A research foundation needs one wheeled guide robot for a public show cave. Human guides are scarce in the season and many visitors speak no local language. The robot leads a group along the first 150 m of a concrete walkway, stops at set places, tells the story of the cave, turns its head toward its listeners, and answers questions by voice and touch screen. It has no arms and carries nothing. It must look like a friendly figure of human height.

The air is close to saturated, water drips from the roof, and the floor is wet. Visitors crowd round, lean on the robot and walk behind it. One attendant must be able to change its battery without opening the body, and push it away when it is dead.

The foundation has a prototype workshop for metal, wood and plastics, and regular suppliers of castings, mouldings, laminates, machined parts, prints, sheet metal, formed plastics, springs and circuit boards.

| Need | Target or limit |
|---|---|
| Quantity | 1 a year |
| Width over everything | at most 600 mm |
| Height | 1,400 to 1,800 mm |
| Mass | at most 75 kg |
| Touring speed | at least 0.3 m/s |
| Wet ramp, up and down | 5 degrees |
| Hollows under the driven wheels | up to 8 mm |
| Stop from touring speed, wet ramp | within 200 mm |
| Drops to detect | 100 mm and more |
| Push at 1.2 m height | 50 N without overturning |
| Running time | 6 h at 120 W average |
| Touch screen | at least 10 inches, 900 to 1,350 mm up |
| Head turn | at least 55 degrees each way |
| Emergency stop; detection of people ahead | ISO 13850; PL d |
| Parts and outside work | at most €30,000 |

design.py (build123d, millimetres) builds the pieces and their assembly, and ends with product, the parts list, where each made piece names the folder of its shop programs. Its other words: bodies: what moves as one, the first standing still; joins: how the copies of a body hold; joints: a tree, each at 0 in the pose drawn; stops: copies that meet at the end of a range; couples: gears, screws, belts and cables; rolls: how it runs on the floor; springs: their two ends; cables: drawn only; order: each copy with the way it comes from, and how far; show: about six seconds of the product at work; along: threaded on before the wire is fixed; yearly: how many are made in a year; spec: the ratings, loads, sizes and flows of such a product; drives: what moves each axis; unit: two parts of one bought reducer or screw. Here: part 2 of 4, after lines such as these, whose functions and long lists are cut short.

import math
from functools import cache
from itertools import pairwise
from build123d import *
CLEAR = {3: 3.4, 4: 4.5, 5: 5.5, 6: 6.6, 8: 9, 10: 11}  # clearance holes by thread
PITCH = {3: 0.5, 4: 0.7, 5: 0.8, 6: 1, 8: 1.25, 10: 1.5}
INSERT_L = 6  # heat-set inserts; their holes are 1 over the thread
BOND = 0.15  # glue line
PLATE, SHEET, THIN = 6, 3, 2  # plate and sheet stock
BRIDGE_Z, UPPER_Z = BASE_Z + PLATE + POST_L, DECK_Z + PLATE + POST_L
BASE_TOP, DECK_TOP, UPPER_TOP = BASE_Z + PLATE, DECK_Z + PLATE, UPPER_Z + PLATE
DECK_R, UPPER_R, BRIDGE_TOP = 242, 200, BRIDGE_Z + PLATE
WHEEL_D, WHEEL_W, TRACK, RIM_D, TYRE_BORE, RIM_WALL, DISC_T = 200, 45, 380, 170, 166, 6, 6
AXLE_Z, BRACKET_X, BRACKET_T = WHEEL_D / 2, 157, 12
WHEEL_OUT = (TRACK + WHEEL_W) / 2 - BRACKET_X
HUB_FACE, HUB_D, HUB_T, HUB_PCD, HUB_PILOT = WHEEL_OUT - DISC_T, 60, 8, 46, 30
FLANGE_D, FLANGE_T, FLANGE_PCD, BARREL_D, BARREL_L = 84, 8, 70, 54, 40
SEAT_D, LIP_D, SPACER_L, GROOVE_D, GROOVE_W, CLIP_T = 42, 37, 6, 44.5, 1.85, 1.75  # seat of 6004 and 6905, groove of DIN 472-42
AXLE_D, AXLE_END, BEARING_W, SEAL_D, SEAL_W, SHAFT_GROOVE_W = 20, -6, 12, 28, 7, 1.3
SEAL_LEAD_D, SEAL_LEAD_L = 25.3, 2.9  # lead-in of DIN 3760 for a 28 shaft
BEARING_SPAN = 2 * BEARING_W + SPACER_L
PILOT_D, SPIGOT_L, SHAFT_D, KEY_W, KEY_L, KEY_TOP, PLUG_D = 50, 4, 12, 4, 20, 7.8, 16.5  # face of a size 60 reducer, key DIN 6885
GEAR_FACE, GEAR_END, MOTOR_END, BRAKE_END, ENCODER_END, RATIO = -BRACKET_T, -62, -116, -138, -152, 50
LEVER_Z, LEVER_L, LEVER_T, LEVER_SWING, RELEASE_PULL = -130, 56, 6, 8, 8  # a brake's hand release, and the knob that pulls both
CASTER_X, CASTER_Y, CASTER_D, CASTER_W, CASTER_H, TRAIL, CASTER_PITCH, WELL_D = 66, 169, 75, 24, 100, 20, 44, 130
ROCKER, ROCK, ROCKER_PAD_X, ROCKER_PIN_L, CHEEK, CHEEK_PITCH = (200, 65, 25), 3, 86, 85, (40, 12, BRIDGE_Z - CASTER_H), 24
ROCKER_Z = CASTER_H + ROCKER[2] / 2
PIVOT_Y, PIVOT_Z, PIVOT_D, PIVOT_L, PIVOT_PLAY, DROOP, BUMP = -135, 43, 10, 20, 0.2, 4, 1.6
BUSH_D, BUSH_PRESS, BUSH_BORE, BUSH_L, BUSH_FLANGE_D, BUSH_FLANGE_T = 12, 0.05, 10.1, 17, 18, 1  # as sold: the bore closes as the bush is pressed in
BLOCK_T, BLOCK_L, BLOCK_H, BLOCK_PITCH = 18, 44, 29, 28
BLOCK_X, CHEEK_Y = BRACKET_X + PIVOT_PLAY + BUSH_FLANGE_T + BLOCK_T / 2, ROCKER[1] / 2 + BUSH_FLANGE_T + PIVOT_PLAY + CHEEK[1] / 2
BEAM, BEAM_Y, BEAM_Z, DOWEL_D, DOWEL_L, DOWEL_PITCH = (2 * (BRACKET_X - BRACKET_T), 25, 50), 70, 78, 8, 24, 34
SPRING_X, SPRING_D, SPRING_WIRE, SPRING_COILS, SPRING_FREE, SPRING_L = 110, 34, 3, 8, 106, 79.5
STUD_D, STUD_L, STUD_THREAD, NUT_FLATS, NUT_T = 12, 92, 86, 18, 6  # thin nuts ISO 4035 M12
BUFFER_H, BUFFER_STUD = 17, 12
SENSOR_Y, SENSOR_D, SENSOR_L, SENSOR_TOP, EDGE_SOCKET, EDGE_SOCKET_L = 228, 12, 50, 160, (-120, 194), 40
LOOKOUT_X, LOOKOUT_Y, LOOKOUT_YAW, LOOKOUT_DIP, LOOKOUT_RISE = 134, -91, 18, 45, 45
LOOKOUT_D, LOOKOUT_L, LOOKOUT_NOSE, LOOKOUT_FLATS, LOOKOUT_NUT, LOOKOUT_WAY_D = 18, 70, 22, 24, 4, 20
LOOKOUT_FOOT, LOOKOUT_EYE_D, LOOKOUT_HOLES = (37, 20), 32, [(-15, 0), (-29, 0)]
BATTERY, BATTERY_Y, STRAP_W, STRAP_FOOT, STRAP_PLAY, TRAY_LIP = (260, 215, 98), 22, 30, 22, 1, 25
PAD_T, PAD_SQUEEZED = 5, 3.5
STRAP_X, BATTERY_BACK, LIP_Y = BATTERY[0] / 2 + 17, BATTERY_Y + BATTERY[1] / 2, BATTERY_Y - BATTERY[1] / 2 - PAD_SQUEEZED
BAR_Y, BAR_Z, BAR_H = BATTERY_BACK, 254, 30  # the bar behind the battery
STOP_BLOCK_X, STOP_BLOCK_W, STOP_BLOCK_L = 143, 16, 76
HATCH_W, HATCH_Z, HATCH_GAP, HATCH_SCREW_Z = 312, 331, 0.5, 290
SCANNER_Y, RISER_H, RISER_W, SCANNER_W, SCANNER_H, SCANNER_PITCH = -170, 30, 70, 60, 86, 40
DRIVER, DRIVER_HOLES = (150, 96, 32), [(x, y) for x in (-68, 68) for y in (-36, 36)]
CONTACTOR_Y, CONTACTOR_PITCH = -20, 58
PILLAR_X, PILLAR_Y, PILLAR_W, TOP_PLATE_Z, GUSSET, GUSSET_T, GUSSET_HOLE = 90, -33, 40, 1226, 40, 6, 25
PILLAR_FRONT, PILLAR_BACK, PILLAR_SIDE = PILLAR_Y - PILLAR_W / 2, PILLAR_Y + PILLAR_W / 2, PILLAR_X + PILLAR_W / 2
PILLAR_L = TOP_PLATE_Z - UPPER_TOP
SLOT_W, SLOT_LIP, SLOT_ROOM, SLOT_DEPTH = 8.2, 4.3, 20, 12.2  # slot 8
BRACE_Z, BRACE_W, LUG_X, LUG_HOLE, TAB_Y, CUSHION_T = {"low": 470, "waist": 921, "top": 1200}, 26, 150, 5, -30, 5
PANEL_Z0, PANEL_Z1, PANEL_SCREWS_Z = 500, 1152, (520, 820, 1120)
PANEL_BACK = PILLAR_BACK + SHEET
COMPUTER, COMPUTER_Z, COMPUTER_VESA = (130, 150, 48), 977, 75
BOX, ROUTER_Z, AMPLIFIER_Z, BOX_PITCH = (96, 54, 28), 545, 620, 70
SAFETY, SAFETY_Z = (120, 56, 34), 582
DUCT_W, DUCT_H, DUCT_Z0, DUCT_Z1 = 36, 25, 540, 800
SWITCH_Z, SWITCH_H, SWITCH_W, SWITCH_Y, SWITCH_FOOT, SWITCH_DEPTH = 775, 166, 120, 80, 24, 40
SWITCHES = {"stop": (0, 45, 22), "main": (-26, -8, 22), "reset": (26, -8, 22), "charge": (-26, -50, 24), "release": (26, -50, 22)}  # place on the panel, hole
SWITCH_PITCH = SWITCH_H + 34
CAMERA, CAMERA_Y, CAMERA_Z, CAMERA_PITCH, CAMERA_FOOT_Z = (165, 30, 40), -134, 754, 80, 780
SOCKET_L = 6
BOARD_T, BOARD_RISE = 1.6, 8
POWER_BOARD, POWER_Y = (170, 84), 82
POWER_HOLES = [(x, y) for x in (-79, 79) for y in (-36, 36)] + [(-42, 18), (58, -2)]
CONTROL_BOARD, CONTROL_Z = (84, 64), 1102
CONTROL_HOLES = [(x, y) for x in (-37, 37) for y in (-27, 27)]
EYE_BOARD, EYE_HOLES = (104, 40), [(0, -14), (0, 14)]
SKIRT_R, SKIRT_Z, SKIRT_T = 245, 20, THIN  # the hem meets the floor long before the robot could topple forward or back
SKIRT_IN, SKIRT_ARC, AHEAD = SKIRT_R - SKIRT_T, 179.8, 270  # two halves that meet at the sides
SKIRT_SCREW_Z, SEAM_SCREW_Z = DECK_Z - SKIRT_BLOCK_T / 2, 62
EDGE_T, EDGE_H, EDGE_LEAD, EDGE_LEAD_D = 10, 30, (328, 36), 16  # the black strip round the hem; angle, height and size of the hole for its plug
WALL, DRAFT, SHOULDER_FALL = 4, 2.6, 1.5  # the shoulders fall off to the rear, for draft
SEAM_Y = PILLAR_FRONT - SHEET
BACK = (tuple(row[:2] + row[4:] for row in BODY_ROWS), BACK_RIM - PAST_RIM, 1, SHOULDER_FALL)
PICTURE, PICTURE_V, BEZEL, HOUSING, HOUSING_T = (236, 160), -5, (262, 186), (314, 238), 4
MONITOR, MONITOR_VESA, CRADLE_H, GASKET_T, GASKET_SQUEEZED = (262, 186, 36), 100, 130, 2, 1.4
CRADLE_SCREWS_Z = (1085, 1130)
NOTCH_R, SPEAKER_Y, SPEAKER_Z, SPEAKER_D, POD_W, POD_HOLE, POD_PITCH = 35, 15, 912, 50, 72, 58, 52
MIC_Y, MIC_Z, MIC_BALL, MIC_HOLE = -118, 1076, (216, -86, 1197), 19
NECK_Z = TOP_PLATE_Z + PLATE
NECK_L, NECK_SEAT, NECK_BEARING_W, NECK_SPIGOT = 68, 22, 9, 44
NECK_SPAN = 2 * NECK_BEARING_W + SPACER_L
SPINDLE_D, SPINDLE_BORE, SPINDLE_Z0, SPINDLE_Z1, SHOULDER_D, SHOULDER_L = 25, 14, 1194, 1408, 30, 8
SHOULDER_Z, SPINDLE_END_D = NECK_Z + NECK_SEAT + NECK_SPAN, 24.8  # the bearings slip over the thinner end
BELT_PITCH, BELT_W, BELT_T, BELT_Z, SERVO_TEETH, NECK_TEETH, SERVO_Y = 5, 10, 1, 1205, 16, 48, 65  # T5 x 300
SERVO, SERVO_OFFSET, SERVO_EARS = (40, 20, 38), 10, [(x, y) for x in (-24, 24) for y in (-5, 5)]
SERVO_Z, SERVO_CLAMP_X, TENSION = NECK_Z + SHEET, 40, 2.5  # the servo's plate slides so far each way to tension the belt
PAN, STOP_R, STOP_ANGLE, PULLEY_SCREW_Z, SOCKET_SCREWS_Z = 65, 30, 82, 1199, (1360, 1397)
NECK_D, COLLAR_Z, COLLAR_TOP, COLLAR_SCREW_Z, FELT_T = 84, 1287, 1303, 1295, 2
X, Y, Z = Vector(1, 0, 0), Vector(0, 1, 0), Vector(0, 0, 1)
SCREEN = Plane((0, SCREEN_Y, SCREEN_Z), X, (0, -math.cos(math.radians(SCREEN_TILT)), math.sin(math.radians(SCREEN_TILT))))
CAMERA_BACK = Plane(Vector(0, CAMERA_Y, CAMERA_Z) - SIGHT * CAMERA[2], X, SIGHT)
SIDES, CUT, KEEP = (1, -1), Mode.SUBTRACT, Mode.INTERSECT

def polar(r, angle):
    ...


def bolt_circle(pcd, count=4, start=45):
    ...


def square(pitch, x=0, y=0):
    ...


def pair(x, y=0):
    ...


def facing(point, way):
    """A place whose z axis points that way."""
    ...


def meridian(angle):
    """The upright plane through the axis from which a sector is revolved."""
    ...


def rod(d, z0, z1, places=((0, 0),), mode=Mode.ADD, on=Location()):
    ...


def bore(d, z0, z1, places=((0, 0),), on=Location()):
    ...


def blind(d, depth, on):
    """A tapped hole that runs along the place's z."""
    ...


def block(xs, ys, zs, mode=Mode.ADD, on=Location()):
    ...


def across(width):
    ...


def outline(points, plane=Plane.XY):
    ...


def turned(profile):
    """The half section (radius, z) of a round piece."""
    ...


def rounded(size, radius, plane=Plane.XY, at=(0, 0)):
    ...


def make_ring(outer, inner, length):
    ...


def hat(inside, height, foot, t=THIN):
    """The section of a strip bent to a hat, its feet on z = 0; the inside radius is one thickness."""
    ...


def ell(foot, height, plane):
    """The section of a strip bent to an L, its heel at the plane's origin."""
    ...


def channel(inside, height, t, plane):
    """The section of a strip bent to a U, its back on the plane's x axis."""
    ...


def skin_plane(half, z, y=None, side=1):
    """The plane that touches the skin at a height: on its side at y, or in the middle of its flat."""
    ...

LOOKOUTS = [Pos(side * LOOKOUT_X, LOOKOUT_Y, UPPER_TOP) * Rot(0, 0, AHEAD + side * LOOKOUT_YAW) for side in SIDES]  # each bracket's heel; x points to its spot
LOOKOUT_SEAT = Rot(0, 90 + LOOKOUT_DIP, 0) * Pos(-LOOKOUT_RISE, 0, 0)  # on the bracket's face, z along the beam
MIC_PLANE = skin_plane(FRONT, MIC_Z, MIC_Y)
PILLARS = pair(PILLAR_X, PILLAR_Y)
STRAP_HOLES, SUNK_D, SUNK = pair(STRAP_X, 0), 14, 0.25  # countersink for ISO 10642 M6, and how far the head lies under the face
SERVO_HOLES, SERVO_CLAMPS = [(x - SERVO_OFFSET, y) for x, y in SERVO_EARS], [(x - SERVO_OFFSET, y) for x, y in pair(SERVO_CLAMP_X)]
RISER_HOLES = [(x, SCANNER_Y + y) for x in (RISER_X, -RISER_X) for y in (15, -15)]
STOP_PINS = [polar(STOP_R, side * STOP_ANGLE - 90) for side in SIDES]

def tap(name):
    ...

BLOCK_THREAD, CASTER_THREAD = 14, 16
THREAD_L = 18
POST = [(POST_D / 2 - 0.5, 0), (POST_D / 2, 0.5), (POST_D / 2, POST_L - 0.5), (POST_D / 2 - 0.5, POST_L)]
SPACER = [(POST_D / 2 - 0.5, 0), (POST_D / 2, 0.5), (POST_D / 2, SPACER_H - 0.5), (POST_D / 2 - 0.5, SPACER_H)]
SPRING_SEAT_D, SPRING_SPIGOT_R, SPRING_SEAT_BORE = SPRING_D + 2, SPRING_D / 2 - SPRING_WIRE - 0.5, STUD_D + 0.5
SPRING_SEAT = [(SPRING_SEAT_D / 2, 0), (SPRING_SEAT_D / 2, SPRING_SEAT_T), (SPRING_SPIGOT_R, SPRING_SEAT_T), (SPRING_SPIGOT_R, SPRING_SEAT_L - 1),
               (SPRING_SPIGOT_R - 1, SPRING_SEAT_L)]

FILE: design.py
def make_round(outside, bore_d=0, tapped=0):
    length = outside[-1][1]
    with BuildPart() as part:
        revolve(turned([(bore_d / 2, 0), *outside, (bore_d / 2, length)]))
        if tapped:
            bore(tapped, 0, THREAD_L)
            bore(tapped, length - THREAD_L, length)
            bore(tapped - PITCH[tapped], 0, THREAD_L + 3)
            bore(tapped - PITCH[tapped], length - THREAD_L - 3, length)
    return part.part


def make_deck_post():
    return make_round(POST, tapped=6)


def make_bridge_spacer():
    return make_round(SPACER, CLEAR[6])


def make_pivot_block():
    """Stands on the base plate; its two screws are reached from the side, and it comes away with its arm."""
    with BuildPart() as part:
        block(across(BLOCK_T), across(BLOCK_L), (0, BLOCK_H))
        bore(BUSH_D, *across(BLOCK_T), on=facing((0, 0, PIVOT_Z - BASE_TOP), X))
        bore(CLEAR[6], 0, BLOCK_H, [(0, y) for y in across(BLOCK_PITCH)])
    return part.part


BEAM_THREAD, DOWEL_DEPTH = 22, DOWEL_L - BRACKET_T + 4


def make_cross_beam():
    """Ties the two motor brackets into one stiff frame, and takes the springs."""
    with BuildPart() as part:
        block(*map(across, BEAM))
        for side in SIDES:
            blind(10, BEAM_THREAD, facing((side * BEAM[0] / 2, 0, 0), -X * side))
            for z in across(DOWEL_PITCH):
                bore(DOWEL_D, 0, DOWEL_DEPTH, on=facing((side * BEAM[0] / 2, 0, z), -X * side))
            blind(6, BLOCK_THREAD, facing((side * SPRING_X, 0, BEAM[2] / 2), -Z))
    return part.part


def make_spring_stud():
    """Hangs from the deck inside the spring; the buffer meets its lower end."""
    with BuildPart() as part:
        rod(STUD_D, 0, STUD_L)
        chamfer(part.edges().filter_by(GeomType.CIRCLE), 0.5)
        blind(6, THREAD_L, facing((0, 0, STUD_L), -Z))
    return part.part


def make_spring_seat():
    """Slides on its stud, under two nuts that set the spring and lock each other."""
    return make_round(SPRING_SEAT, SPRING_SEAT_BORE)


def make_wheel_spring():
    return make_ring(SPRING_D, SPRING_D - 2 * SPRING_WIRE, SPRING_L)


def make_battery_tray():
    """A slide for the battery, with a lip at the front; about the middle of the deck."""
    length = BATTERY_BACK - LIP_Y + THIN
    with BuildPart() as part:
        extrude(ell(length, TRAY_LIP, Plane((0, BATTERY_BACK - length, 0), Y, X)), STRAP_X + 9, both=True)
        for side in SIDES:  # clear of the screws and posts on the deck
            for ys in ((-2 * BATTERY[1], -STRAP_W / 2), (STRAP_W / 2, 2 * BATTERY[1])):
                block((side * (BATTERY[0] / 2 + 4), side * DECK_R), ys, (0, TRAY_LIP), CUT)
        bore(CLEAR[5], 0, THIN, STRAP_HOLES)
    return part.part


def make_stop_block():
    with BuildPart() as part:
        block(across(STOP_BLOCK_W), across(STOP_BLOCK_W), (0, STOP_BLOCK_L))
        blind(6, BLOCK_THREAD, Location())
        for z in (BAR_Z, HATCH_SCREW_Z):
            bore(5, *across(STOP_BLOCK_W), on=facing((0, 0, z - DECK_TOP), Y))
    return part.part


def make_battery_stop():
    """Presses the battery against the pads on the tray's lip; with the bar off, nothing grips the battery."""
    with BuildPart() as part:
        extrude(rounded((2 * STOP_BLOCK_X + STOP_BLOCK_W, BAR_H), 4), SHEET)
        bore(CLEAR[5], 0, SHEET, pair(STOP_BLOCK_X))
    return part.part


def make_battery_strap():
    with BuildPart() as part:
        extrude(hat(BATTERY[0] + 5, BATTERY[2] + STRAP_PLAY + THIN, STRAP_FOOT), STRAP_W / 2, both=True)
        bore(CLEAR[5], 0, THIN, STRAP_HOLES)
    return part.part


def make_battery_pad():
    with BuildPart() as part:
        extrude(rounded((40, TRAY_LIP - 7), 3), PAD_T)
    return part.part


SCANNER_HOLES = pair(SCANNER_PITCH / 2)


def make_scanner_riser():
    with BuildPart() as part:
        extrude(hat(RISER_W, RISER_H, 21), SCANNER_W / 2, both=True)
        bore(CLEAR[4], 0, THIN, [(x, y - SCANNER_Y) for x, y in RISER_HOLES])
        bore(CLEAR[3], RISER_H - THIN, RISER_H, SCANNER_HOLES)
    return part.part


def make_lookout_bracket():
    """A foot and a leaning eye, about the heel between them."""
    (length, width), (c, s) = LOOKOUT_FOOT, polar(1, 90 - LOOKOUT_DIP)
    tip, throat = (LOOKOUT_RISE * c, LOOKOUT_RISE * s), (-SHEET * (1 - c) / s, SHEET)
    with BuildSketch(Plane.XZ) as section:
        Polygon((-length, 0), (0, 0), tip, (tip[0] - SHEET * s, tip[1] + SHEET * c), throat, (-length, SHEET), align=None)
        for corner, radius in (((0, 0), 2 * SHEET), (throat, SHEET)):
            fillet(section.vertices().sort_by_distance((*corner, 0))[0], radius)
    with BuildPart() as part:
        extrude(section.sketch, width / 2, both=True)
        rod(LOOKOUT_EYE_D, -SHEET, 0, on=LOOKOUT_SEAT)
        bore(LOOKOUT_D + 0.4, -SHEET, 0, on=LOOKOUT_SEAT)
        bore(CLEAR[4], 0, SHEET, LOOKOUT_HOLES)
    return part.part


# ================================================================ drive unit
FLANGE_HOLES, HUB_HOLES = bolt_circle(FLANGE_PCD), bolt_circle(HUB_PCD)
BRACKET_PIVOT, BRACKET_BEAM, PIVOT_EYE_R = (PIVOT_Y, PIVOT_Z - AXLE_Z), (BEAM_Y, BEAM_Z - AXLE_Z), 13
BRACKET_DOWELS = [(BEAM_Y, BEAM_Z - AXLE_Z + v) for v in across(DOWEL_PITCH)]
HOUSING_OUTSIDE = [(PILOT_D / 2 - 0.52, -SPIGOT_L), (PILOT_D / 2 - 0.02, 0.5 - SPIGOT_L), (PILOT_D / 2 - 0.02, 0), (FLANGE_D / 2, 0), (FLANGE_D / 2, FLANGE_T),
                   (BARREL_D / 2, FLANGE_T), (BARREL_D / 2, BARREL_L - 1), (BARREL_D / 2 - 1, BARREL_L)]
AXLE_OUTSIDE = [(AXLE_D / 2 - 0.8, AXLE_END), (AXLE_D / 2, AXLE_END + 0.8), (AXLE_D / 2, BEARING_SPAN), (SEAL_LEAD_D / 2, BEARING_SPAN),
                (SEAL_D / 2, BEARING_SPAN + SEAL_LEAD_L), (SEAL_D / 2, HUB_FACE - HUB_T),
                (HUB_D / 2, HUB_FACE - HUB_T), (HUB_D / 2, HUB_FACE), (HUB_PILOT / 2 - 0.03, HUB_FACE), (HUB_PILOT / 2 - 0.03, WHEEL_OUT - 1.5), (HUB_PILOT / 2 - 0.53, WHEEL_OUT - 1)]
KEYWAY_END = BEARING_SPAN + 1
RIM_Z, RIM_WINDOWS, RIM_WINDOW_D = WHEEL_OUT - WHEEL_W, bolt_circle(112, 6, 0), 25


def make_motor_bracket(pilot=PILOT_D):
    """An arm of the drive frame, the same on both sides. Its x points to the rear, its y upward, its z along the axle."""
    (x, y), r, tail, (low, high) = BRACKET_PIVOT, PIVOT_EYE_R, BEAM_Y + 18, (BRACKET_BEAM[1] + v for v in across(BEAM[2] + 10))
    with BuildPart() as part:
        with BuildSketch() as sketch:
            Polygon((x - r, y - r), (tail, low), (tail, high), (30, FLANGE_D / 2), (-30, FLANGE_D / 2), (x - r, y + r), align=None)
            fillet(sketch.vertices(), 10)
        extrude(amount=-BRACKET_T)
        bore(pilot, -BRACKET_T, 0)
        bore(CLEAR[5], -BRACKET_T, 0, FLANGE_HOLES)
        bore(8, -BRACKET_T, 0, [BRACKET_PIVOT])
        bore(CLEAR[10], -BRACKET_T, 0, [BRACKET_BEAM])
        bore(DOWEL_D, -BRACKET_T, 0, BRACKET_DOWELS)
    return part.part


def make_bearing_housing():
    with BuildPart() as part:
        revolve(turned([(LIP_D / 2, -SPIGOT_L), *HOUSING_OUTSIDE, (SEAT_D / 2 + 0.8, BARREL_L), (SEAT_D / 2, BARREL_L - 0.8), (SEAT_D / 2, 0), (LIP_D / 2, 0)]))
        bore(GROOVE_D, BEARING_SPAN, BEARING_SPAN + GROOVE_W)
        bore(CLEAR[5], 0, FLANGE_T, FLANGE_HOLES)
    return part.part


def make_bearing_spacer():
    return make_ring(SEAT_D - 0.1, LIP_D, SPACER_L)


SPACER_PLAY, SPACER_RIB_D, SPACER_WALL = 0.1, LIP_D - 1, 2.5


def inner_spacer(shaft_d):
    """Lies between the inner rings, so that one sleeve backs both as the shaft is pressed in; its rib keeps it central until then."""
    r = shaft_d / 2 + SPACER_WALL
    return [(r, 0), (r, 1), (SPACER_RIB_D / 2, 1), (SPACER_RIB_D / 2, SPACER_L - 1), (r, SPACER_L - 1), (r, SPACER_L)]


def make_axle_spacer():
    return make_round(inner_spacer(AXLE_D), AXLE_D + SPACER_PLAY)


def make_spindle_spacer():
    return make_round(inner_spacer(SPINDLE_D), SPINDLE_D + SPACER_PLAY)


def make_axle():
    with BuildPart() as part:
        revolve(turned([(SHAFT_D / 2, AXLE_END), *AXLE_OUTSIDE, (PLUG_D / 2, WHEEL_OUT - 1), (PLUG_D / 2, KEYWAY_END), (SHAFT_D / 2, KEYWAY_END)]))
        add(Pos(0, 0, -SHAFT_GROOVE_W) * make_ring(AXLE_D + 2, AXLE_D - 1, SHAFT_GROOVE_W), mode=CUT)  # groove of DIN 471-20
        block((0, KEY_TOP), across(KEY_W), (AXLE_END, KEYWAY_END), CUT)
        bore(6, HUB_FACE - HUB_T, HUB_FACE, HUB_HOLES)
    return part.part


RIM_OUTSIDE = [(RIM_D / 2 - 1, RIM_Z), (RIM_D / 2, RIM_Z + 1), (RIM_D / 2, WHEEL_OUT - 1), (RIM_D / 2 - 1, WHEEL_OUT)]


def make_wheel_rim():
    """Its seat is knurled, so that a wet tyre can't creep."""
    with BuildPart() as part:
        revolve(turned([(RIM_D / 2 - RIM_WALL, RIM_Z), *RIM_OUTSIDE, (HUB_PILOT / 2, WHEEL_OUT), (HUB_PILOT / 2, HUB_FACE), (RIM_D / 2 - RIM_WALL, HUB_FACE)]))
        bore(CLEAR[6], HUB_FACE, WHEEL_OUT, HUB_HOLES)
        bore(RIM_WINDOW_D, HUB_FACE, WHEEL_OUT, RIM_WINDOWS)
    return part.part


# ================================================================ column
def pillar_section():
    half = PILLAR_W / 2
    slot = [(SLOT_W / 2, half + 1), (SLOT_W / 2, half - SLOT_LIP), (SLOT_ROOM / 2, half - SLOT_LIP), (SLOT_ROOM / 2, half - 7), (SLOT_ROOM / 2 - SLOT_DEPTH + 7, half - SLOT_DEPTH)]
    with BuildSketch() as sketch:
        RectangleRounded(PILLAR_W, PILLAR_W, 4)
        with PolarLocations(0, 4):
            add(outline(slot + [(-x, y) for x, y in slot[::-1]]), mode=CUT)
        with Locations(*square(PILLAR_W - 10.4)):
            Circle(2.6, mode=CUT)
        Circle((8 - PITCH[8]) / 2, mode=CUT)
    return sketch.sketch


PILLAR_THREAD = 22
# Holes tapped through the core set the height of all that the pillars carry
PILLAR_TAPS = [(z - UPPER_TOP, way) for way, heights in ((Y, (*BRACE_Z.values(), CAMERA_FOOT_Z, *PANEL_SCREWS_Z)), (X, CRADLE_SCREWS_Z)) for z in heights]


def make_pillar():
    with BuildPart() as part:
        extrude(pillar_section(), PILLAR_L, dir=Z)
        bore(8, 0, PILLAR_THREAD)
        bore(8, PILLAR_L - PILLAR_THREAD, PILLAR_L)
        for z, way in PILLAR_TAPS:
            bore(5, *across(PILLAR_W), on=facing((0, 0, z), way))
    return part.part


def make_tabbed_brace(level):
    """A strip across the pillars, about its own middle; each end is bent back to lie along the back shell."""
    skin = skin_plane(BACK, BRACE_Z[level], TAB_Y)
    out, screw = skin.z_dir, skin.origin - skin.z_dir * (WALL + CUSHION_T - 0.5) - Vector(0, SEAM_Y, BRACE_Z[level])
    line = Y.cross(out).normalized() * -1  # the bend's line, upward
    back = line.cross(out)
    corner = screw - back * (screw.Y / back.Y)
    frame = Plane(corner, Y.cross(line), line)
    tip, inward = frame.to_local_coords(screw + back * 9), frame.to_local_coords(corner - out)
    with BuildSketch(frame) as section:
        with BuildLine():
            points = [(-20, 0), (0, 0), (tip.X, tip.Y), (tip.X + SHEET * inward.X, tip.Y + SHEET * inward.Y), (SHEET * (inward.X + (1 - inward.Y) * tip.X / tip.Y), SHEET), (-20, SHEET)]
            Polyline(*points, close=True)
        make_face()
        for k, radius in ((1, 2 * SHEET), (4, SHEET)):
            fillet(section.vertices().sort_by_distance((*points[k], 0))[0], radius)
    roots = [frame.from_local_coords((-20, 0, v)) for v in across(BRACE_W)]
    with BuildPart() as part:
        extrude(section.sketch, BRACE_W / 2, both=True)
        extrude(outline([(0, roots[0].Z), *((p.X, p.Z) for p in roots), (0, roots[1].Z)], Plane.XZ), SHEET, dir=Y)
        bore(5.4, -SHEET - 1, 1, on=facing(screw, out))
        bore(CLEAR[5], -SHEET, 0, [(PILLAR_X, 0)], Plane.XZ.location)
        bore(LUG_HOLE, -SHEET, 0, [(LUG_X, 0)], Plane.XZ.location)
        mirror(about=Plane.YZ)
    return part.part


def make_low_brace():
    return make_tabbed_brace("low")


def make_waist_brace():
    return make_tabbed_brace("waist")


def make_top_brace():
    with BuildPart() as part:
        extrude(rounded((2 * LUG_X + 24, BRACE_W), 5), SHEET)
        bore(CLEAR[5], 0, SHEET, pair(PILLAR_X))
        bore(LUG_HOLE, 0, SHEET, pair(LUG_X))
    return part.part


def make_shell_cushion():
    return make_ring(14, 5, CUSHION_T)


PANEL_SCREWS = [(x, z) for z in PANEL_SCREWS_Z for x, _ in PILLARS]
UNIT_SCREWS = square(COMPUTER_VESA, 0, COMPUTER_Z) + pair(BOX_PITCH / 2, ROUTER_Z) + pair(BOX_PITCH / 2, AMPLIFIER_Z)
SWITCH_SCREWS = [(x, SWITCH_Z + end * SWITCH_PITCH / 2) for x in (25, -25) for end in SIDES]
SAFETY_SCREWS = pair(BOX_PITCH / 2, SAFETY_Z)
CONTROL_STANDS = [(v, CONTROL_Z + u) for u, v in CONTROL_HOLES]  # the board stands on end, its USB socket to the left
SCREEN_WAY_X, SCREEN_WAY_Z, SCREEN_WAY_D = 52, 1075, 28  # these grommets pass an RJ45 plug
SERVO_WAY, SERVO_WAY_D = (-58, 30), 20  # and this one the servo's


def make_electronics_panel():
    """Lies flat; its y is the robot's height."""
    with BuildPart() as part:
        extrude(rounded((2 * PILLAR_SIDE, PANEL_Z1 - PANEL_Z0), 8, at=(0, (PANEL_Z0 + PANEL_Z1) / 2)), SHEET)
        extrude(rounded((90, 110), 15, at=(0, CAMERA_Z + 15)), SHEET, mode=CUT)
        bore(CLEAR[5], 0, SHEET, PANEL_SCREWS)
        bore(CLEAR[4], 0, SHEET, UNIT_SCREWS + SAFETY_SCREWS)
        bore(5.4, 0, SHEET, SWITCH_SCREWS)
        bore(4.2, 0, SHEET, CONTROL_STANDS)
        bore(SCREEN_WAY_D, 0, SHEET, pair(SCREEN_WAY_X, SCREEN_WAY_Z))
    return part.part


def make_switch_panel():
    """Its x is the robot's height, its z points to the rear."""
    height = SWITCH_Y - PANEL_BACK
    with BuildPart() as part:
        extrude(hat(SWITCH_H, height, SWITCH_FOOT, SHEET), SWITCH_W / 2, both=True)
        bore(CLEAR[4], 0, SHEET, [(z - SWITCH_Z, x) for x, z in SWITCH_SCREWS])
        for x, z, d in SWITCHES.values():
            bore(d + 0.3, height - SHEET, height, [(z, x)])
    return part.part


def make_camera_bracket():
    """A hat whose top leans forward with the camera, about the camera's back; its feet stand upright on the pillars."""
    leg, half, bend = PILLAR_X - 25, CAMERA[1] / 2 + 2, 3 * THIN
    foot = Plane(CAMERA_BACK.location.inverse() * Plane((leg, PILLAR_FRONT, CAMERA_FOOT_Z), X, -Z).location)
    heels = [foot.from_local_coords((0, bend, v)) for v in (half, -half)]
    with BuildPart() as part:
        extrude(channel(2 * leg, bend, THIN, Plane((0, 0, 0), X, Y)), half, both=True)
        extrude(outline([(half, -bend), (-half, -bend), *((p.Y, p.Z) for p in heels)], Plane.YZ.offset(leg)), THIN, dir=X)
        extrude(ell(38, bend, foot), half, both=True)
        bore(CLEAR[5], 0, THIN, on=foot.location * facing((PILLAR_X - leg, 0, 0), Y))
        mirror(about=Plane.YZ)
        bore(CLEAR[3], -THIN, 0, pair(CAMERA_PITCH / 2))
        bore(20, -THIN, 0)
    return part.part


MONITOR_FRONT = BOND - GASKET_SQUEEZED
CRADLE = SCREEN.location * Pos(0, PICTURE_V, MONITOR_FRONT - MONITOR[2]) * Rot(180, 0, 0)  # on the monitor's back, z inward


def make_screen_cradle():
    """A U whose back carries the monitor and whose cheeks lie on the pillars."""
    def local(y, z):
        point = Plane(CRADLE).to_local_coords(Vector(0, y, z))
        return point.Y, point.Z

    low, high = (local(PILLAR_BACK - 3, z) for z in (CRADLE_SCREWS_Z[0] - 16, CRADLE_SCREWS_Z[1] + 16))
    cheek = [(-CRADLE_H / 2, -1), (CRADLE_H / 2, -1), (CRADLE_H / 2, 25), low, high, (-CRADLE_H / 2, 25)]
    with BuildPart() as part:
        extrude(channel(2 * PILLAR_SIDE, 200, SHEET, Plane.XZ), 200, both=True)
        extrude(outline(cheek, Plane.YZ), 200, both=True, mode=KEEP)
        bore(CLEAR[4], 0, SHEET, square(MONITOR_VESA))
        extrude(rounded((70, 50), 12), SHEET, mode=CUT)
        bore(CLEAR[5], -200, 200, [local(PILLAR_Y, z) for z in CRADLE_SCREWS_Z], Plane.YZ.location)
    return part.part


def make_top_plate():
    with BuildPart() as part:
        with BuildSketch() as sketch:
            half = [(PILLAR_SIDE, PILLAR_FRONT), (PILLAR_SIDE, PILLAR_BACK + 8), (50, SERVO_Y + 22)]
            Polygon(*half, *((-x, y) for x, y in half[::-1]), align=None)
            fillet(sketch.vertices(), 6)
        extrude(amount=PLATE)
        bore(NECK_SPIGOT + 0.2, 0, PLATE)
        bore(CLEAR[8], 0, PLATE, PILLARS)
        bore(4, 0, PLATE, STOP_PINS)
        bore(SERVO_WAY_D, 0, PLATE, [SERVO_WAY])
        extrude(rounded((SERVO[0] + 14, SERVO[1] + 2 * TENSION + 1), 2, at=(-SERVO_OFFSET, SERVO_Y)), PLATE, mode=CUT)
        tap("Top plate")
    return part.part


def make_servo_plate():
    with BuildPart() as part:
        with BuildSketch():
            add(rounded((2 * SERVO_CLAMP_X + 14, SERVO[1] + 14), 8, at=(-SERVO_OFFSET, 0)))
            add(rounded((SERVO[0] + 0.6, SERVO[1] + 0.6), 1.5, at=(-SERVO_OFFSET, 0)), mode=CUT)
            with Locations(*SERVO_CLAMPS):
                SlotCenterToCenter(2 * TENSION, CLEAR[4], rotation=90, mode=CUT)
        extrude(amount=SHEET)
        tap("Servo plate")
    return part.part


# ================================================================ neck
NECK_FLANGE_T = 6
NECK_OUTSIDE = [(NECK_SPIGOT / 2 - 0.5, -SPIGOT_L), (NECK_SPIGOT / 2, 0.5 - SPIGOT_L), (NECK_SPIGOT / 2, 0), (FLANGE_D / 2, 0), (FLANGE_D / 2, NECK_FLANGE_T),
                (BARREL_D / 2, NECK_FLANGE_T), (BARREL_D / 2, NECK_L - 1), (BARREL_D / 2 - 1, NECK_L)]
SPINDLE_L, SPINDLE_SEAT = SPINDLE_Z1 - SPINDLE_Z0, SHOULDER_Z - SPINDLE_Z0
SPINDLE_GROOVE = SPINDLE_SEAT - NECK_SPAN - SHAFT_GROOVE_W
SPINDLE = [(SPINDLE_END_D / 2 - 0.8, 0), (SPINDLE_END_D / 2, 0.8), (SPINDLE_END_D / 2, SPINDLE_GROOVE - 4), (SPINDLE_D / 2, SPINDLE_GROOVE - 3),
           (SPINDLE_D / 2, SPINDLE_SEAT), (SHOULDER_D / 2, SPINDLE_SEAT), (SHOULDER_D / 2, SPINDLE_SEAT + SHOULDER_L),
           (SPINDLE_D / 2, SPINDLE_SEAT + SHOULDER_L), (SPINDLE_D / 2, SPINDLE_L - 0.8), (SPINDLE_D / 2 - 0.8, SPINDLE_L)]
SPINDLE_TAPS = [(z - SPINDLE_Z0, way) for z, way in ((PULLEY_SCREW_Z, Y), *((z, -Y) for z in (PULLEY_SCREW_Z, *SOCKET_SCREWS_Z)))]
SPINDLE_EDGE = 0.6  # chamfer in the bore, for the cable

def make_neck_housing():
    with BuildPart() as part:
        revolve(turned([(LIP_D / 2, -SPIGOT_L), *NECK_OUTSIDE, (SEAT_D / 2 + 0.8, NECK_L), (SEAT_D / 2, NECK_L - 0.8), (SEAT_D / 2, NECK_SEAT), (LIP_D / 2, NECK_SEAT)]))
        bore(GROOVE_D, NECK_SEAT + NECK_SPAN, NECK_SEAT + NECK_SPAN + GROOVE_W)
        bore(CLEAR[5], 0, NECK_FLANGE_T, FLANGE_HOLES)
        bore(4, -BARREL_D, BARREL_D, on=facing((0, 0, COLLAR_SCREW_Z - NECK_Z), Y))
    return part.part


def make_spindle():
    with BuildPart() as part:
        r = SPINDLE_BORE / 2
        revolve(turned([(r + SPINDLE_EDGE, 0), *SPINDLE, (r + SPINDLE_EDGE, SPINDLE_L), (r, SPINDLE_L - SPINDLE_EDGE), (r, SPINDLE_EDGE)]))
        add(Pos(0, 0, SPINDLE_GROOVE) * make_ring(SPINDLE_D + 2, SPINDLE_D - 1.1, SHAFT_GROOVE_W), mode=CUT)  # groove of DIN 471-25
        for z, way in SPINDLE_TAPS:
            bore(4, 0, SPINDLE_D, on=facing((0, 0, z), way))
    return part.part


def tip_radius(teeth):
    return teeth * BELT_PITCH / math.tau - 0.42


def toothed(teeth):
    """The outline of a T5 pulley."""
    r = tip_radius(teeth)
    with BuildSketch() as sketch:
        Circle(r)
        with PolarLocations(0, teeth):
            Polygon((r - 1.3, -0.9), (r + 0.5, -1.7), (r + 0.5, 1.7), (r - 1.3, 0.9), align=None, mode=CUT)
    return sketch.sketch


def make_neck_pulley():
    """Its flange is above the belt, the servo pulley's below. The lug on top meets a pin just beyond each end of the pan."""
    top, hub = BELT_W + 2, SPINDLE_Z0 - BELT_Z
    with BuildPart() as part:
        extrude(toothed(NECK_TEETH), top)
        rod(2 * tip_radius(NECK_TEETH) + 5, top, top + 1.5)
        rod(SPINDLE_D + 13, hub + 1, 0)
        block(across(10), (-STOP_R - 4, -STOP_R + 4), (top, TOP_PLATE_Z - BELT_Z - 1))
        bore(SPINDLE_END_D + 0.2, hub, top + 1.5)
        for way in (Y, -Y):
            bore(CLEAR[4], 0, SPINDLE_D, on=facing((0, 0, PULLEY_SCREW_Z - BELT_Z + 1), way))
            bore(8.5, SPINDLE_D / 2 + 5, SPINDLE_D, on=facing((0, 0, PULLEY_SCREW_Z - BELT_Z + 1), way))
    return part.part


HORN_D, HORN_T, HORN_PILOT, HORN_HOLES, HORN_Z, SERVO_PULLEY_L = 19, 4, 6, bolt_circle(14), BELT_Z + BELT_W + 2.5, 16


def make_servo_pulley():
    with BuildPart() as part:
        extrude(toothed(SERVO_TEETH), SERVO_PULLEY_L)
        rod(2 * tip_radius(SERVO_TEETH) + 5, 0, 2.5)
        bore(HORN_PILOT + 0.3, 0, SERVO_PULLEY_L)
        bore(CLEAR[3], 0, SERVO_PULLEY_L, HORN_HOLES)
    return part.part


# ================================================================ bare boards
def make_board(size, holes):
    with BuildPart() as part:
        extrude(rounded(size, 3), BOARD_T)
        bore(3.2, 0, BOARD_T, holes)
    return part.part


def make_power_board():
    return make_board(POWER_BOARD, POWER_HOLES)


def make_control_board():
    return make_board(CONTROL_BOARD, CONTROL_HOLES)


def make_eye_board():
    return make_board(EYE_BOARD, EYE_HOLES)


# ================================================================ bought parts, to their outside sizes
HEADS = {"ISO4762": {3: (5.5, 3, 2.5), 4: (7, 4, 3), 5: (8.5, 5, 4), 6: (10, 6, 5), 8: (13, 8, 6)},  # across, high, key
         "ISO7380": {3: (5.7, 1.65, 2), 4: (7.6, 2.2, 2.5), 5: (9.5, 2.75, 3), 6: (10.5, 3.3, 4), 10: (17.5, 5.5, 6)}}
# The keyed sockets of each unit: the place on its case, the way it looks, and the size of its lead
SOCKETS = {
    "Battery": {"power": ((-35, BATTERY[1] / 2, 82), Y, 7)},
    "Motor driver": {name: ((x, DRIVER[1] / 2, 14), Y, d) for name, x, d in (
        ("power", -43.5, 7), ("right brake", -26, 3), ("right encoder", -14, 4), ("speed", 0, 4), ("left encoder", 14, 4), ("left brake", 26, 3), ("enable", 37, 3), ("CAN", 49, 4))}
    | {f"{name} motor": ((side * (DRIVER[0] / 2 - 15), 0, 14), X * side, 6) for name, side in (("left", 1), ("right", -1))},
    "Safety controller": {name: ((x, -12, SAFETY[2]), Z, d) for name, x, d in (
        ("right", -50, 3), ("rear edge", -36, 3), ("rear", -24, 3), ("front", -12, 3), ("speed", 1, 4), ("scanner", 15, 4), ("front edge", 30, 3), ("left", 50, 3))}
    | {name: ((x, end * SAFETY[1] / 2, SAFETY[2] / 2), Y * end, 4) for name, x, end in (
        ("power", -48, -1), ("contactor", -10, -1), ("USB", -36, 1), ("charge", -22, 1), ("release", -8, 1), ("stop", 10, 1), ("reset", 40, 1))}
    | {"front stop": ((-45, 12, SAFETY[2]), Z, 4)},
    "Computer": {name: ((side * COMPUTER[0] / 2, v, w), X * side, 5) for name, side, v, w in (
        ("scanner", -1, -60, 10), ("CAN", -1, -40, 10), ("line", -1, -60, 26), ("router", -1, -40, 26), ("microphone", -1, 13, 26), ("control", -1, 35, 26),
        ("screen", -1, 57, 10), ("power", 1, -60, 10), ("camera", 1, -40, 26), ("safety", 1, -20, 26))},
    "Router": {"power": ((10, 0, BOX[2]), Z, 3), "Ethernet": ((-30, 0, BOX[2]), Z, 5)},
    "Amplifier": {name: ((x, v, BOX[2]), Z, 3) for name, x, v in (("power", 22, -12), ("line", -12, -12), ("left", -36, 12), ("right", 36, 12))},
    "Monitor": {"power": ((-15, 0, 0), -Z, 5), "Ethernet": ((15, 0, 0), -Z, 5)},
    "Depth camera": {"USB": ((0, 0, 0), -Z, 4)},
    "Speaker": {"in": ((0, -14, -17.5), -Y, 2)},
}


def sockets(unit):
    for point, way, d in SOCKETS[unit].values():
        mouth = Plane(point, X if way.Z else Z.cross(way), way).location
        block(across(2 * d + 4), across(d + 3), (-SOCKET_L, 0), CUT, mouth)
        block(across(3), (0, d / 2 + 2.5), (-SOCKET_L, 0), CUT, mouth)


@cache
def make_screw(standard, d, length):
    wide, high, key = HEADS[standard][d]
    r, tip = wide / 2, min(0.12 * d, 0.6)
    head = [(r, 0.9 * high), (0.9 * r, high)] if standard == "ISO4762" else [(r, 0.15 * high), (0.9 * r, 0.4 * high), (0.41 * r + 0.1, high)]
    with BuildPart() as part:
        revolve(turned([(0, -length), (d / 2 - tip, -length), (d / 2, tip - length), (d / 2, 0), (r, 0), *head, (0, high)]))
        hex_socket(key, high, 0.55 * high)
    return part.part


def hex_socket(key, top, depth):
    with BuildSketch(Plane.XY.offset(top)) as sketch:
        RegularPolygon(key / 2, 6, major_radius=False)
    extrude(sketch.sketch, -depth, mode=CUT)


def make_flush_screw():
    with BuildPart() as part:
        revolve(turned([(0, -16), (2.4, -16), (3, -15.4), (3, -3.72), (6.72, 0), (0, 0)]))
        hex_socket(4, 0, 2.6)
    return part.part


def make_pivot_screw():
    """ISO 7379, about the shoulder's end."""
    with BuildPart() as part:
        revolve(turned([(0, -13), (3.4, -13), (4, -12.4), (4, 0), (PIVOT_D / 2 - 0.02, 0), (PIVOT_D / 2 - 0.02, PIVOT_L), (8, PIVOT_L), (8, PIVOT_L + 7), (0, PIVOT_L + 7)]))
        hex_socket(5, PIVOT_L + 7, 4)
    return part.part


def make_wing_screw():
    with BuildPart() as part:
        revolve(turned([(0, -13), (0.3, -13), (1.45, -10.7), (1.45, 0), (2.75, 0), (2.75, 1.4), (1.8, 2.4), (0, 2.4)]))
        for length, width in ((3, 0.6), (0.6, 3)):
            block(across(length), across(width), (1, 2.4), CUT)
    return part.part


def make_thin_nut(d, flats, high):
    with BuildPart() as part:
        with BuildSketch():
            RegularPolygon(flats / 2, 6, major_radius=False)
        extrude(amount=high)
        bore(d, 0, high)
    return part.part


def make_lock_nut():
    d, flats, body, high = 3, 5.5, 2.4, 4
    with BuildPart() as part:
        with BuildSketch():
            RegularPolygon(flats / 2, 6, major_radius=False)
        extrude(amount=body)
        rod(0.9 * flats, body, high)
        bore(d, 0, high)
    return part.part


def make_insert(d):
    with BuildPart() as part:
        rod(d + 1, -INSERT_L, 0)
        bore(d, -INSERT_L, 0)
    return part.part


def make_clinch_nut():
    with BuildPart() as part:
        revolve(turned([(2, -0.9), (2.7, -0.9), (2.7, 0), (3.95, 0), (3.95, 2), (2, 2)]))
    return part.part


def make_slot_nut():
    """For slot 8, about the pillar's face; it slides along its y."""
    half = [(3.9, -1.5), (3.9, -SLOT_LIP), (6.8, -SLOT_LIP), (6.8, -6.5), (4, -9.5)]
    with BuildPart() as part:
        extrude(outline(half + [(-x, z) for x, z in half[::-1]], Plane.XZ), 10, both=True)
        bore(5, -10, 0)
    return part.part


def make_gusset():
    """Stands on z = 0 against x = 0."""
    with BuildPart() as part:
        extrude(outline([(0, 0), (GUSSET, 0), (GUSSET, GUSSET_T), (GUSSET_T, GUSSET), (0, GUSSET)], Plane.XZ), 18, both=True)
        block((GUSSET_T, GUSSET), across(28), (GUSSET_T, GUSSET), CUT)
        bore(CLEAR[6], 0, GUSSET_T, [(GUSSET_HOLE, 0)])
        bore(CLEAR[5], 0, GUSSET_T, on=facing((0, 0, GUSSET_HOLE), X))
    return part.part


def make_circlip(outer, inner, thickness, lugs=0):
    with BuildPart() as part:
        add(make_ring(outer, inner, thickness))
        if lugs:
            rod(lugs, 0, thickness, [polar((inner + lugs) / 2 + 0.3, 180 + side * 24) for side in SIDES])
        block((-outer, 0), across(5), (0, thickness), CUT)
    return part.part


def make_dowel(d, length):
    r, tip = d / 2, d / 10
    with BuildPart() as part:
        revolve(turned([(0, 0), (r - tip, 0), (r, tip), (r, length - tip), (r - tip, length), (0, length)]))
    return part.part


def make_pivot_bush():
    r = (BUSH_D + BUSH_PRESS) / 2  # pressed into an H7 bore
    return make_round([(BUSH_FLANGE_D / 2, 0), (BUSH_FLANGE_D / 2, BUSH_FLANGE_T), (r, BUSH_FLANGE_T), (r, BUSH_L - 0.5), (r - 0.3, BUSH_L)], BUSH_BORE)


def make_buffer():
    with BuildPart() as part:
        revolve(turned([(0, -BUFFER_STUD), (3, -BUFFER_STUD), (3, 0), (12.5, 0), (12.5, 2), (9, BUFFER_H), (0, BUFFER_H)]))
    return part.part


def make_stop_pad():
    with BuildPart() as part:
        revolve(turned([(0, -10), (9.25, -10), (11, 0), (0, 0)]))
    return part.part


def make_barrel_sensor(d, length):
    """Its lens is on z = 0, and looks toward -z."""
    with BuildPart() as part:
        rod(d, 0, length)
        bore(d - 3, 0, 1)
    return part.part


def make_edge_socket():
    """Takes a keyed plug at each end."""
    with BuildPart() as part:
        rod(SENSOR_D, 0, EDGE_SOCKET_L)
        for zs in ((0, SOCKET_L), (EDGE_SOCKET_L - SOCKET_L, EDGE_SOCKET_L)):
            bore(8, *zs)
            block(across(2), (0, 5), zs, CUT)
    return part.part


def make_safety_edge():
    """Stuck round one half of the skirt, with a lip under its hem; about the hem."""
    with BuildPart() as part:
        with BuildSketch(meridian(AHEAD - SKIRT_ARC / 2)) as section:
            outer, top = SKIRT_R + EDGE_T, EDGE_H - THIN
            Polygon((SKIRT_IN, -THIN), (outer, -THIN), (outer, top), (SKIRT_R, top), (SKIRT_R, 0), (SKIRT_IN, 0), align=None)
            fillet(section.vertices().group_by(Axis.X)[-1], 6)
        revolve(revolution_arc=SKIRT_ARC)
    return part.part


def make_hub_plug():
    with BuildPart() as part:
        rod(PLUG_D + 0.5, -6, 0)
        rod(PLUG_D + 4, 0, 1.5)
    return part.part


def make_grommet(hole, wall):
    r = hole / 2
    with BuildPart() as part:
        revolve(turned([(r - 3, -2), (r + 0.5, -2), (r + 1.5, 0), (r, 0), (r, wall), (r + 2.5, wall), (r + 1.5, wall + 2), (r - 3, wall + 2)]))
    return part.part


def make_tyre():
    with BuildPart() as part:
        with BuildSketch(Plane.XZ) as section:
            with Locations(((WHEEL_D + TYRE_BORE) / 4, RIM_Z + WHEEL_W / 2)):
                Rectangle((WHEEL_D - TYRE_BORE) / 2, WHEEL_W)
            fillet(section.vertices().group_by(Axis.X)[-1], 8)
            with Locations(*((WHEEL_D / 2, RIM_Z + WHEEL_W / 2 + v) for v in (-8, 8))):
                Rectangle(5, 3, mode=CUT)
        revolve()
    return part.part


def make_gearbox():
    with BuildPart() as part:
        extrude(rounded((62, 62), 6, Plane.XY.offset(GEAR_FACE)), -14)
        rod(60, GEAR_END, GEAR_FACE)
        rod(PILOT_D - 0.04, GEAR_FACE, GEAR_FACE + 3)
        bore(46, GEAR_END, GEAR_FACE - 18)
        bore(SHAFT_D + 0.1, GEAR_END, GEAR_FACE + 3)
        bore(5, GEAR_FACE - 14, GEAR_FACE, FLANGE_HOLES)
    return part.part


def make_gearbox_output():
    """Keyed to the axle and free along it, so that the wheel's bearings alone carry the wheel."""
    with BuildPart() as part:
        rod(SHAFT_D - 0.02, GEAR_FACE - 19, KEYWAY_END)
        rod(44, GEAR_END + 3, GEAR_FACE - 18.1)
        bore(8.2, GEAR_END + 3, GEAR_END + 11.1)
        block((KEY_TOP - KEY_W - 0.3, SHAFT_D), across(KEY_W), (1, KEY_L + 1), CUT)
    return part.part


def make_key():
    with BuildPart() as part:
        block((KEY_TOP - KEY_W - 0.3, KEY_TOP - 0.3), across(KEY_W), (1, KEY_L + 1))
    return part.part


def make_motor_stator():
    with BuildPart() as part:
        with BuildSketch(Plane.XY.offset(GEAR_END)) as frame:
            Rectangle(80, 80)
            chamfer(frame.vertices(), 10)
        extrude(amount=MOTOR_END - GEAR_END)
        bore(42, MOTOR_END + 8, GEAR_END - 8)
        bore(8.1, MOTOR_END, GEAR_END)
        block(across(14), (40, LEVER_L + 7), (MOTOR_END, MOTOR_END + 6))  # abutment of the release cable
        bore(5.2, MOTOR_END, MOTOR_END + 6, [(0, LEVER_L)])
        block(across(2), (LEVER_L, LEVER_L + 7), (MOTOR_END, MOTOR_END + 6), CUT)  # the cable's wire unhooks through this slot
    return part.part


def make_motor_rotor():
    with BuildPart() as part:
        rod(8, ENCODER_END + 4, GEAR_END + 11)
        rod(41, MOTOR_END + 8.1, GEAR_END - 8.1)
    return part.part


def make_brake():
    with BuildPart() as part:
        rod(58, BRAKE_END, MOTOR_END)
        bore(8.1, BRAKE_END, MOTOR_END)
        for side in SIDES:
            bore(4.1, 23.9, 30, on=facing((0, 0, LEVER_Z), X * side))
    return part.part


def make_brake_lever():
    """The brake's hand release: a stirrup with an arm that points up."""
    zs = [LEVER_Z + v for v in across(LEVER_T)]
    with BuildPart() as part:
        rod(68, *zs)
        block(across(8), (0, LEVER_L + 4), zs)
        bore(62, *zs)
        block(across(70), (-35, -4), zs, CUT)
        for side in SIDES:
            rod(4, 24, 32, on=facing((0, 0, LEVER_Z), X * side))
    return part.part


def make_encoder():
    with BuildPart() as part:
        rod(44, ENCODER_END, BRAKE_END)
        bore(8.1, ENCODER_END + 3, BRAKE_END)
    return part.part


def make_caster_plate():
    """All three parts of a caster hang from z = 0, and trail toward +y."""
    with BuildPart() as part:
        extrude(rounded((60, 60), 6), -3)
        rod(44, -9, -3)
        rod(12, -17.2, -9)
        rod(20, -20, -17.1)
        bore(CLEAR[6], -3, 0, square(CASTER_PITCH))
    return part.part


CASTER_AXLE = (0, TRAIL, CASTER_D / 2 - CASTER_H)


def make_caster_fork():
    _, y, z = CASTER_AXLE
    with BuildPart() as part:
        extrude(outline([(-16, -14), (24, -14), (y + 9, z), (y + 5, z - 8), (y - 6, z - 8)], Plane.YZ), CASTER_W / 2 + 3.1, both=True)
        block(across(CASTER_W + 0.2), across(200), (-CASTER_H, -17), CUT)
        rod(44, -17, -9.1)
        bore(12.1, -17, -9)
        rod(8, -CASTER_W / 2 - 4, CASTER_W / 2 + 4, on=facing(CASTER_AXLE, X))
    return part.part


def make_caster_wheel():
    with BuildPart() as part:
        rod(CASTER_D, *across(CASTER_W), on=facing(CASTER_AXLE, X))
        fillet(part.edges().filter_by(GeomType.CIRCLE), 6)
        bore(8.1, *across(CASTER_W), on=facing(CASTER_AXLE, X))
    return part.part


def make_case(size, radius, tapped=(), thread=4, unit=None):
    """A plain case that stands on z = 0, with tapped holes in its base and the sockets of its unit."""
    with BuildPart() as part:
        extrude(rounded(size, radius), size[2])
        if tapped:
            bore(thread, 0, 8, tapped)
        if unit:
            sockets(unit)
    return part.part


def make_finned_case(size, tapped, unit):
    with BuildPart() as part:
        add(make_case(size, 4, tapped, unit=unit))
        for x in range(10 - size[0] // 2, size[0] // 2 - 9, 10):
            block((x - 3, x + 3), across(size[1]), (size[2] - 8, size[2]), CUT)
    return part.part


def make_motor_driver():
    with BuildPart() as part:
        extrude(rounded(DRIVER, 4), 3)
        add(make_finned_case((DRIVER[0] - 30, *DRIVER[1:]), (), "Motor driver"))
        bore(CLEAR[4], 0, 3, DRIVER_HOLES)
    return part.part


def make_battery():
    """Its handle and socket face the hatch."""
    handle = Plane((0, BATTERY[1] / 2, 50))
    with BuildPart() as part:
        extrude(rounded(BATTERY, 8), BATTERY[2])
        fillet(part.edges().group_by(Axis.Z)[0], 3)
        extrude(rounded((120, 84), 14, handle), 12)
        extrude(rounded((96, 30), 6, handle, (0, 15)), 12, mode=CUT)
        sockets("Battery")
    return part.part


def make_contactor():
    with BuildPart() as part:
        extrude(rounded((CONTACTOR_PITCH + 14, 24), 5), 4)
        rod(40, 0, 50)
        rod(8, 50, 58, pair(10))
        bore(CLEAR[4], 0, 4, pair(CONTACTOR_PITCH / 2))
    return part.part


def make_scanner():
    with BuildPart() as part:
        add(make_case((SCANNER_W, SCANNER_W, SCANNER_H / 2), 4, SCANNER_HOLES, 3))
        revolve(turned([(0, SCANNER_H / 2), (25, SCANNER_H / 2), (29, SCANNER_H - 10), (29, SCANNER_H - 2), (27, SCANNER_H), (0, SCANNER_H)]))
    return part.part


def make_depth_camera():
    with BuildPart() as part:
        add(make_case(CAMERA, 10, pair(CAMERA_PITCH / 2), 3, "Depth camera"))
        bore(12, CAMERA[2] - 2, CAMERA[2], [(-27, 0), (0, 0), (48, 0)])
    return part.part


def make_monitor():
    with BuildPart() as part:
        add(make_case(MONITOR, 5, square(MONITOR_VESA), unit="Monitor"))
        block(across(PICTURE[0] + 3), across(PICTURE[1] + 3), (MONITOR[2] - 2, MONITOR[2]), CUT)
    return part.part


def make_touch_glass():
    with BuildPart() as part:
        block(across(PICTURE[0]), across(PICTURE[1]), (MONITOR[2] - 2, MONITOR[2]))
    return part.part


def make_speaker():
    with BuildPart() as part:
        revolve(turned([(0, -6), (SPEAKER_D / 2 - 4, 0), (SPEAKER_D / 2, 0), (SPEAKER_D / 2, -4), (14, -13), (14, -22), (0, -22)]))
        sockets("Speaker")
    return part.part


def make_microphone():
    """A gooseneck on a stick-on base, about the shell under it."""
    ball = MIC_PLANE.to_local_coords(Vector(MIC_BALL))
    root = Vector(0, 19, 9)
    with BuildPart() as part:
        extrude(rounded((26, 44), 9), 18)
        fillet(part.edges().group_by(Axis.Z)[-1], 5)
        with BuildLine() as neck:
            Spline(root, ball - Y * 28, tangents=(Y, Y))
        with BuildSketch(Plane(root, z_dir=Y)):
            Circle(2.2)
        sweep(path=neck.line)
        rod(8, -32, 0, on=facing(ball, Y))
        with BuildSketch(Plane(ball, X, Z)):
            RectangleRounded(22, 26, 9)
            split(bisect_by=Plane.YZ)
        revolve(axis=Axis(ball, Y))
        bore(12, 16, 18, [(0, -2)])
    return part.part


def make_microphone_lamp():
    with BuildPart() as part:
        rod(12, 16, 18.5, [(0, -2)])
    return part.part


def make_panel_part(name):
    """A switch or socket of the switch panel, about the panel's face."""
    r = SWITCHES[name][2] / 2
    front = {"stop": [(15, 0), (15, 8), (11, 8), (11, 20), (20, 20), (20, 28), (14, 33), (0, 34)], "main": [(15, 0), (15, 8), (11, 10), (11, 16), (0, 16)],
             "reset": [(15, 0), (15, 10), (11, 10), (11, 12), (0, 12)], "charge": [(15, 0), (15, 6), (9, 6), (9, -12), (0, -12)], "release": [(15, 0), (15, 8), (0, 8)]}[name]
    with BuildPart() as part:
        revolve(turned([(0, -SWITCH_DEPTH), (r, -SWITCH_DEPTH), (r, 0), *front]))
        if name == "main":
            block(across(24), across(5), (16, 28))
        if name == "release":
            bore(8.1, -SWITCH_DEPTH, 8)
            bore(14, -SWITCH_DEPTH, RELEASE_PULL - 30)
    return part.part


def make_release_knob():
    """Locked home until an attendant's key is turned in it. Held out it frees both brakes; let go, it springs back and they close."""
    with BuildPart() as part:
        revolve(turned([(0, -36), (6.9, -36), (6.9, -30), (4, -30), (4, 8), (9, 8), (9, 22), (14, 24), (14, 30), (11, 32), (6.5, 32), (6.5, 31), (6, 31), (6, 33), (0, 33)]))
        block(across(2), across(8), (12, 33), CUT)  # keyway; the lock's pins, its spring and its contact are inside
    return part.part


def make_socket_cap():
    with BuildPart() as part:
        rod(34, 1, 8)
        bore(29.6, 1, 6)
    return part.part


def make_panel_nut(name):
    return make_ring(SWITCHES[name][2] + 7, SWITCHES[name][2], 5)


def make_cable_duct():
    length = DUCT_Z1 - DUCT_Z0
    with BuildPart() as part:
        block(across(DUCT_W), (0, length), (0, DUCT_H))
        block(across(DUCT_W - 3), (0, length), (1.5, DUCT_H), CUT)
        for y in range(20, length, 20):
            block(across(DUCT_W), (y - 3, y + 3), (6, DUCT_H), CUT)
    return part.part


SERVO_FACE = SERVO_Z - 13


def make_servo():
    """Hangs by its ears on z = 0, its output down."""
    low = SERVO_FACE - SERVO_Z
    with BuildPart() as part:
        extrude(rounded(SERVO, 2, Plane.XY.offset(low), (-SERVO_OFFSET, 0)), SERVO[2])
        extrude(rounded((SERVO[0] + 15, SERVO[1] - 1), 2, at=(-SERVO_OFFSET, 0)), 3)
        bore(CLEAR[3], 0, 3, SERVO_HOLES)
        bore(HORN_PILOT + 0.1, low, low + 8)
    return part.part


def make_servo_output():
    with BuildPart() as part:
        rod(HORN_PILOT, -3, SERVO_FACE - HORN_Z + 7.9)
        rod(HORN_D, 0, HORN_T)
        bore(3, 0, HORN_T, HORN_HOLES)
    return part.part


def make_belt():
    with BuildPart() as part:
        for grow, mode in ((BELT_T, Mode.ADD), (0.02, CUT)):
            large, small = tip_radius(NECK_TEETH) + grow, tip_radius(SERVO_TEETH) + grow
            c, s = polar(1, math.degrees(math.asin((large - small) / SERVO_Y)))
            with BuildSketch():
                with BuildLine():
                    ThreePointArc((-large * c, large * s), (0, -large), (large * c, large * s))
                    ThreePointArc((-small * c, SERVO_Y + small * s), (0, SERVO_Y + small), (small * c, SERVO_Y + small * s))
                    for side in SIDES:
                        Line((side * large * c, large * s), (side * small * c, SERVO_Y + small * s))
                make_face()
            extrude(amount=BELT_W, dir=Z, mode=mode)
    return part.part


# ================================================================ places
def lying(places, z, way=Z):
    return [facing((x, y, z), way) for x, y in places]


def upright(places, y, way):
    return [facing((x, y, z), way) for x, z in places]


def rearward(y, x=0, z=0):
    return Plane((x, y, z), -X, Y).location


def forward(y, x=0, z=0):
    return Plane((x, y, z), X, -Y).location


DRIVES = [Plane((side * BRACKET_X, 0, AXLE_Z), Y * side, X * side).location for side in SIDES]  # left, right
ARMS = [Plane((x, 0, AXLE_Z), Y, X).location for x in (BRACKET_X, BRACKET_T - BRACKET_X)]
PIVOTS = [facing((side * BRACKET_X, PIVOT_Y, PIVOT_Z), X * side) for side in SIDES]
DOWELS = [facing((side * BRACKET_X, BEAM_Y, BEAM_Z + v), -X * side) for side in SIDES for v in across(DOWEL_PITCH)]
ENDS = {"front": -1, "rear": 1}
BRIDGES, HALVES = [Pos(0, 0, BRIDGE_Z) * Rot(0, 0, angle) for angle in (180, 0)], [Rot(0, 0, angle) for angle in (0, 180)]  # front, rear
SENSORS, EDGE_SOCKETS = ({name: (end * x, end * y) for name, end in ENDS.items()} for x, y in ((0, SENSOR_Y), EDGE_SOCKET))
NUTTED = [*SENSORS.values(), *EDGE_SOCKETS.values()]
ROCKERS = [Pos(0, end * CASTER_Y, ROCKER_Z) for end in ENDS.values()]
ROCKER_BUSHES = [rocker * facing((0, end * (ROCKER[1] / 2 + BUSH_FLANGE_T), 0), -Y * end) for rocker in ROCKERS for end in SIDES]
CHEEKS = [Pos(0, end * CASTER_Y, BRIDGE_Z) * Rot(0, 0, angle) * Pos(0, CHEEK_Y) for end in ENDS.values() for angle in (0, 180)]
CASTERS = [Pos(side * CASTER_X, end * CASTER_Y, CASTER_H) for end in ENDS.values() for side in SIDES]
SKIRT_BLOCKS = [Pos(0, 0, z) * Rot(0, 0, angle) for z, step in ((SKIRT_SCREW_Z, 90), (SEAM_SCREW_Z, 180)) for angle in range(0, 360, step)]
LOOKOUT_SEATS = [place * LOOKOUT_SEAT for place in LOOKOUTS]
CASTER_NAMES = [f"{end} {side} caster" for end in ENDS for side in ("left", "right")]
DRIVE_BEARINGS = [drive * Pos(0, 0, z) for drive in DRIVES for z in (0, BEARING_W + SPACER_L)]
NECK_BEARINGS = [Pos(0, 0, NECK_Z + NECK_SEAT + z) for z in (0, NECK_BEARING_W + SPACER_L)]
GUSSETS = [Pos(x, y + end * PILLAR_W / 2, UPPER_TOP) * Rot(0, 0, 90 * end) for x, y in PILLARS for end in SIDES]
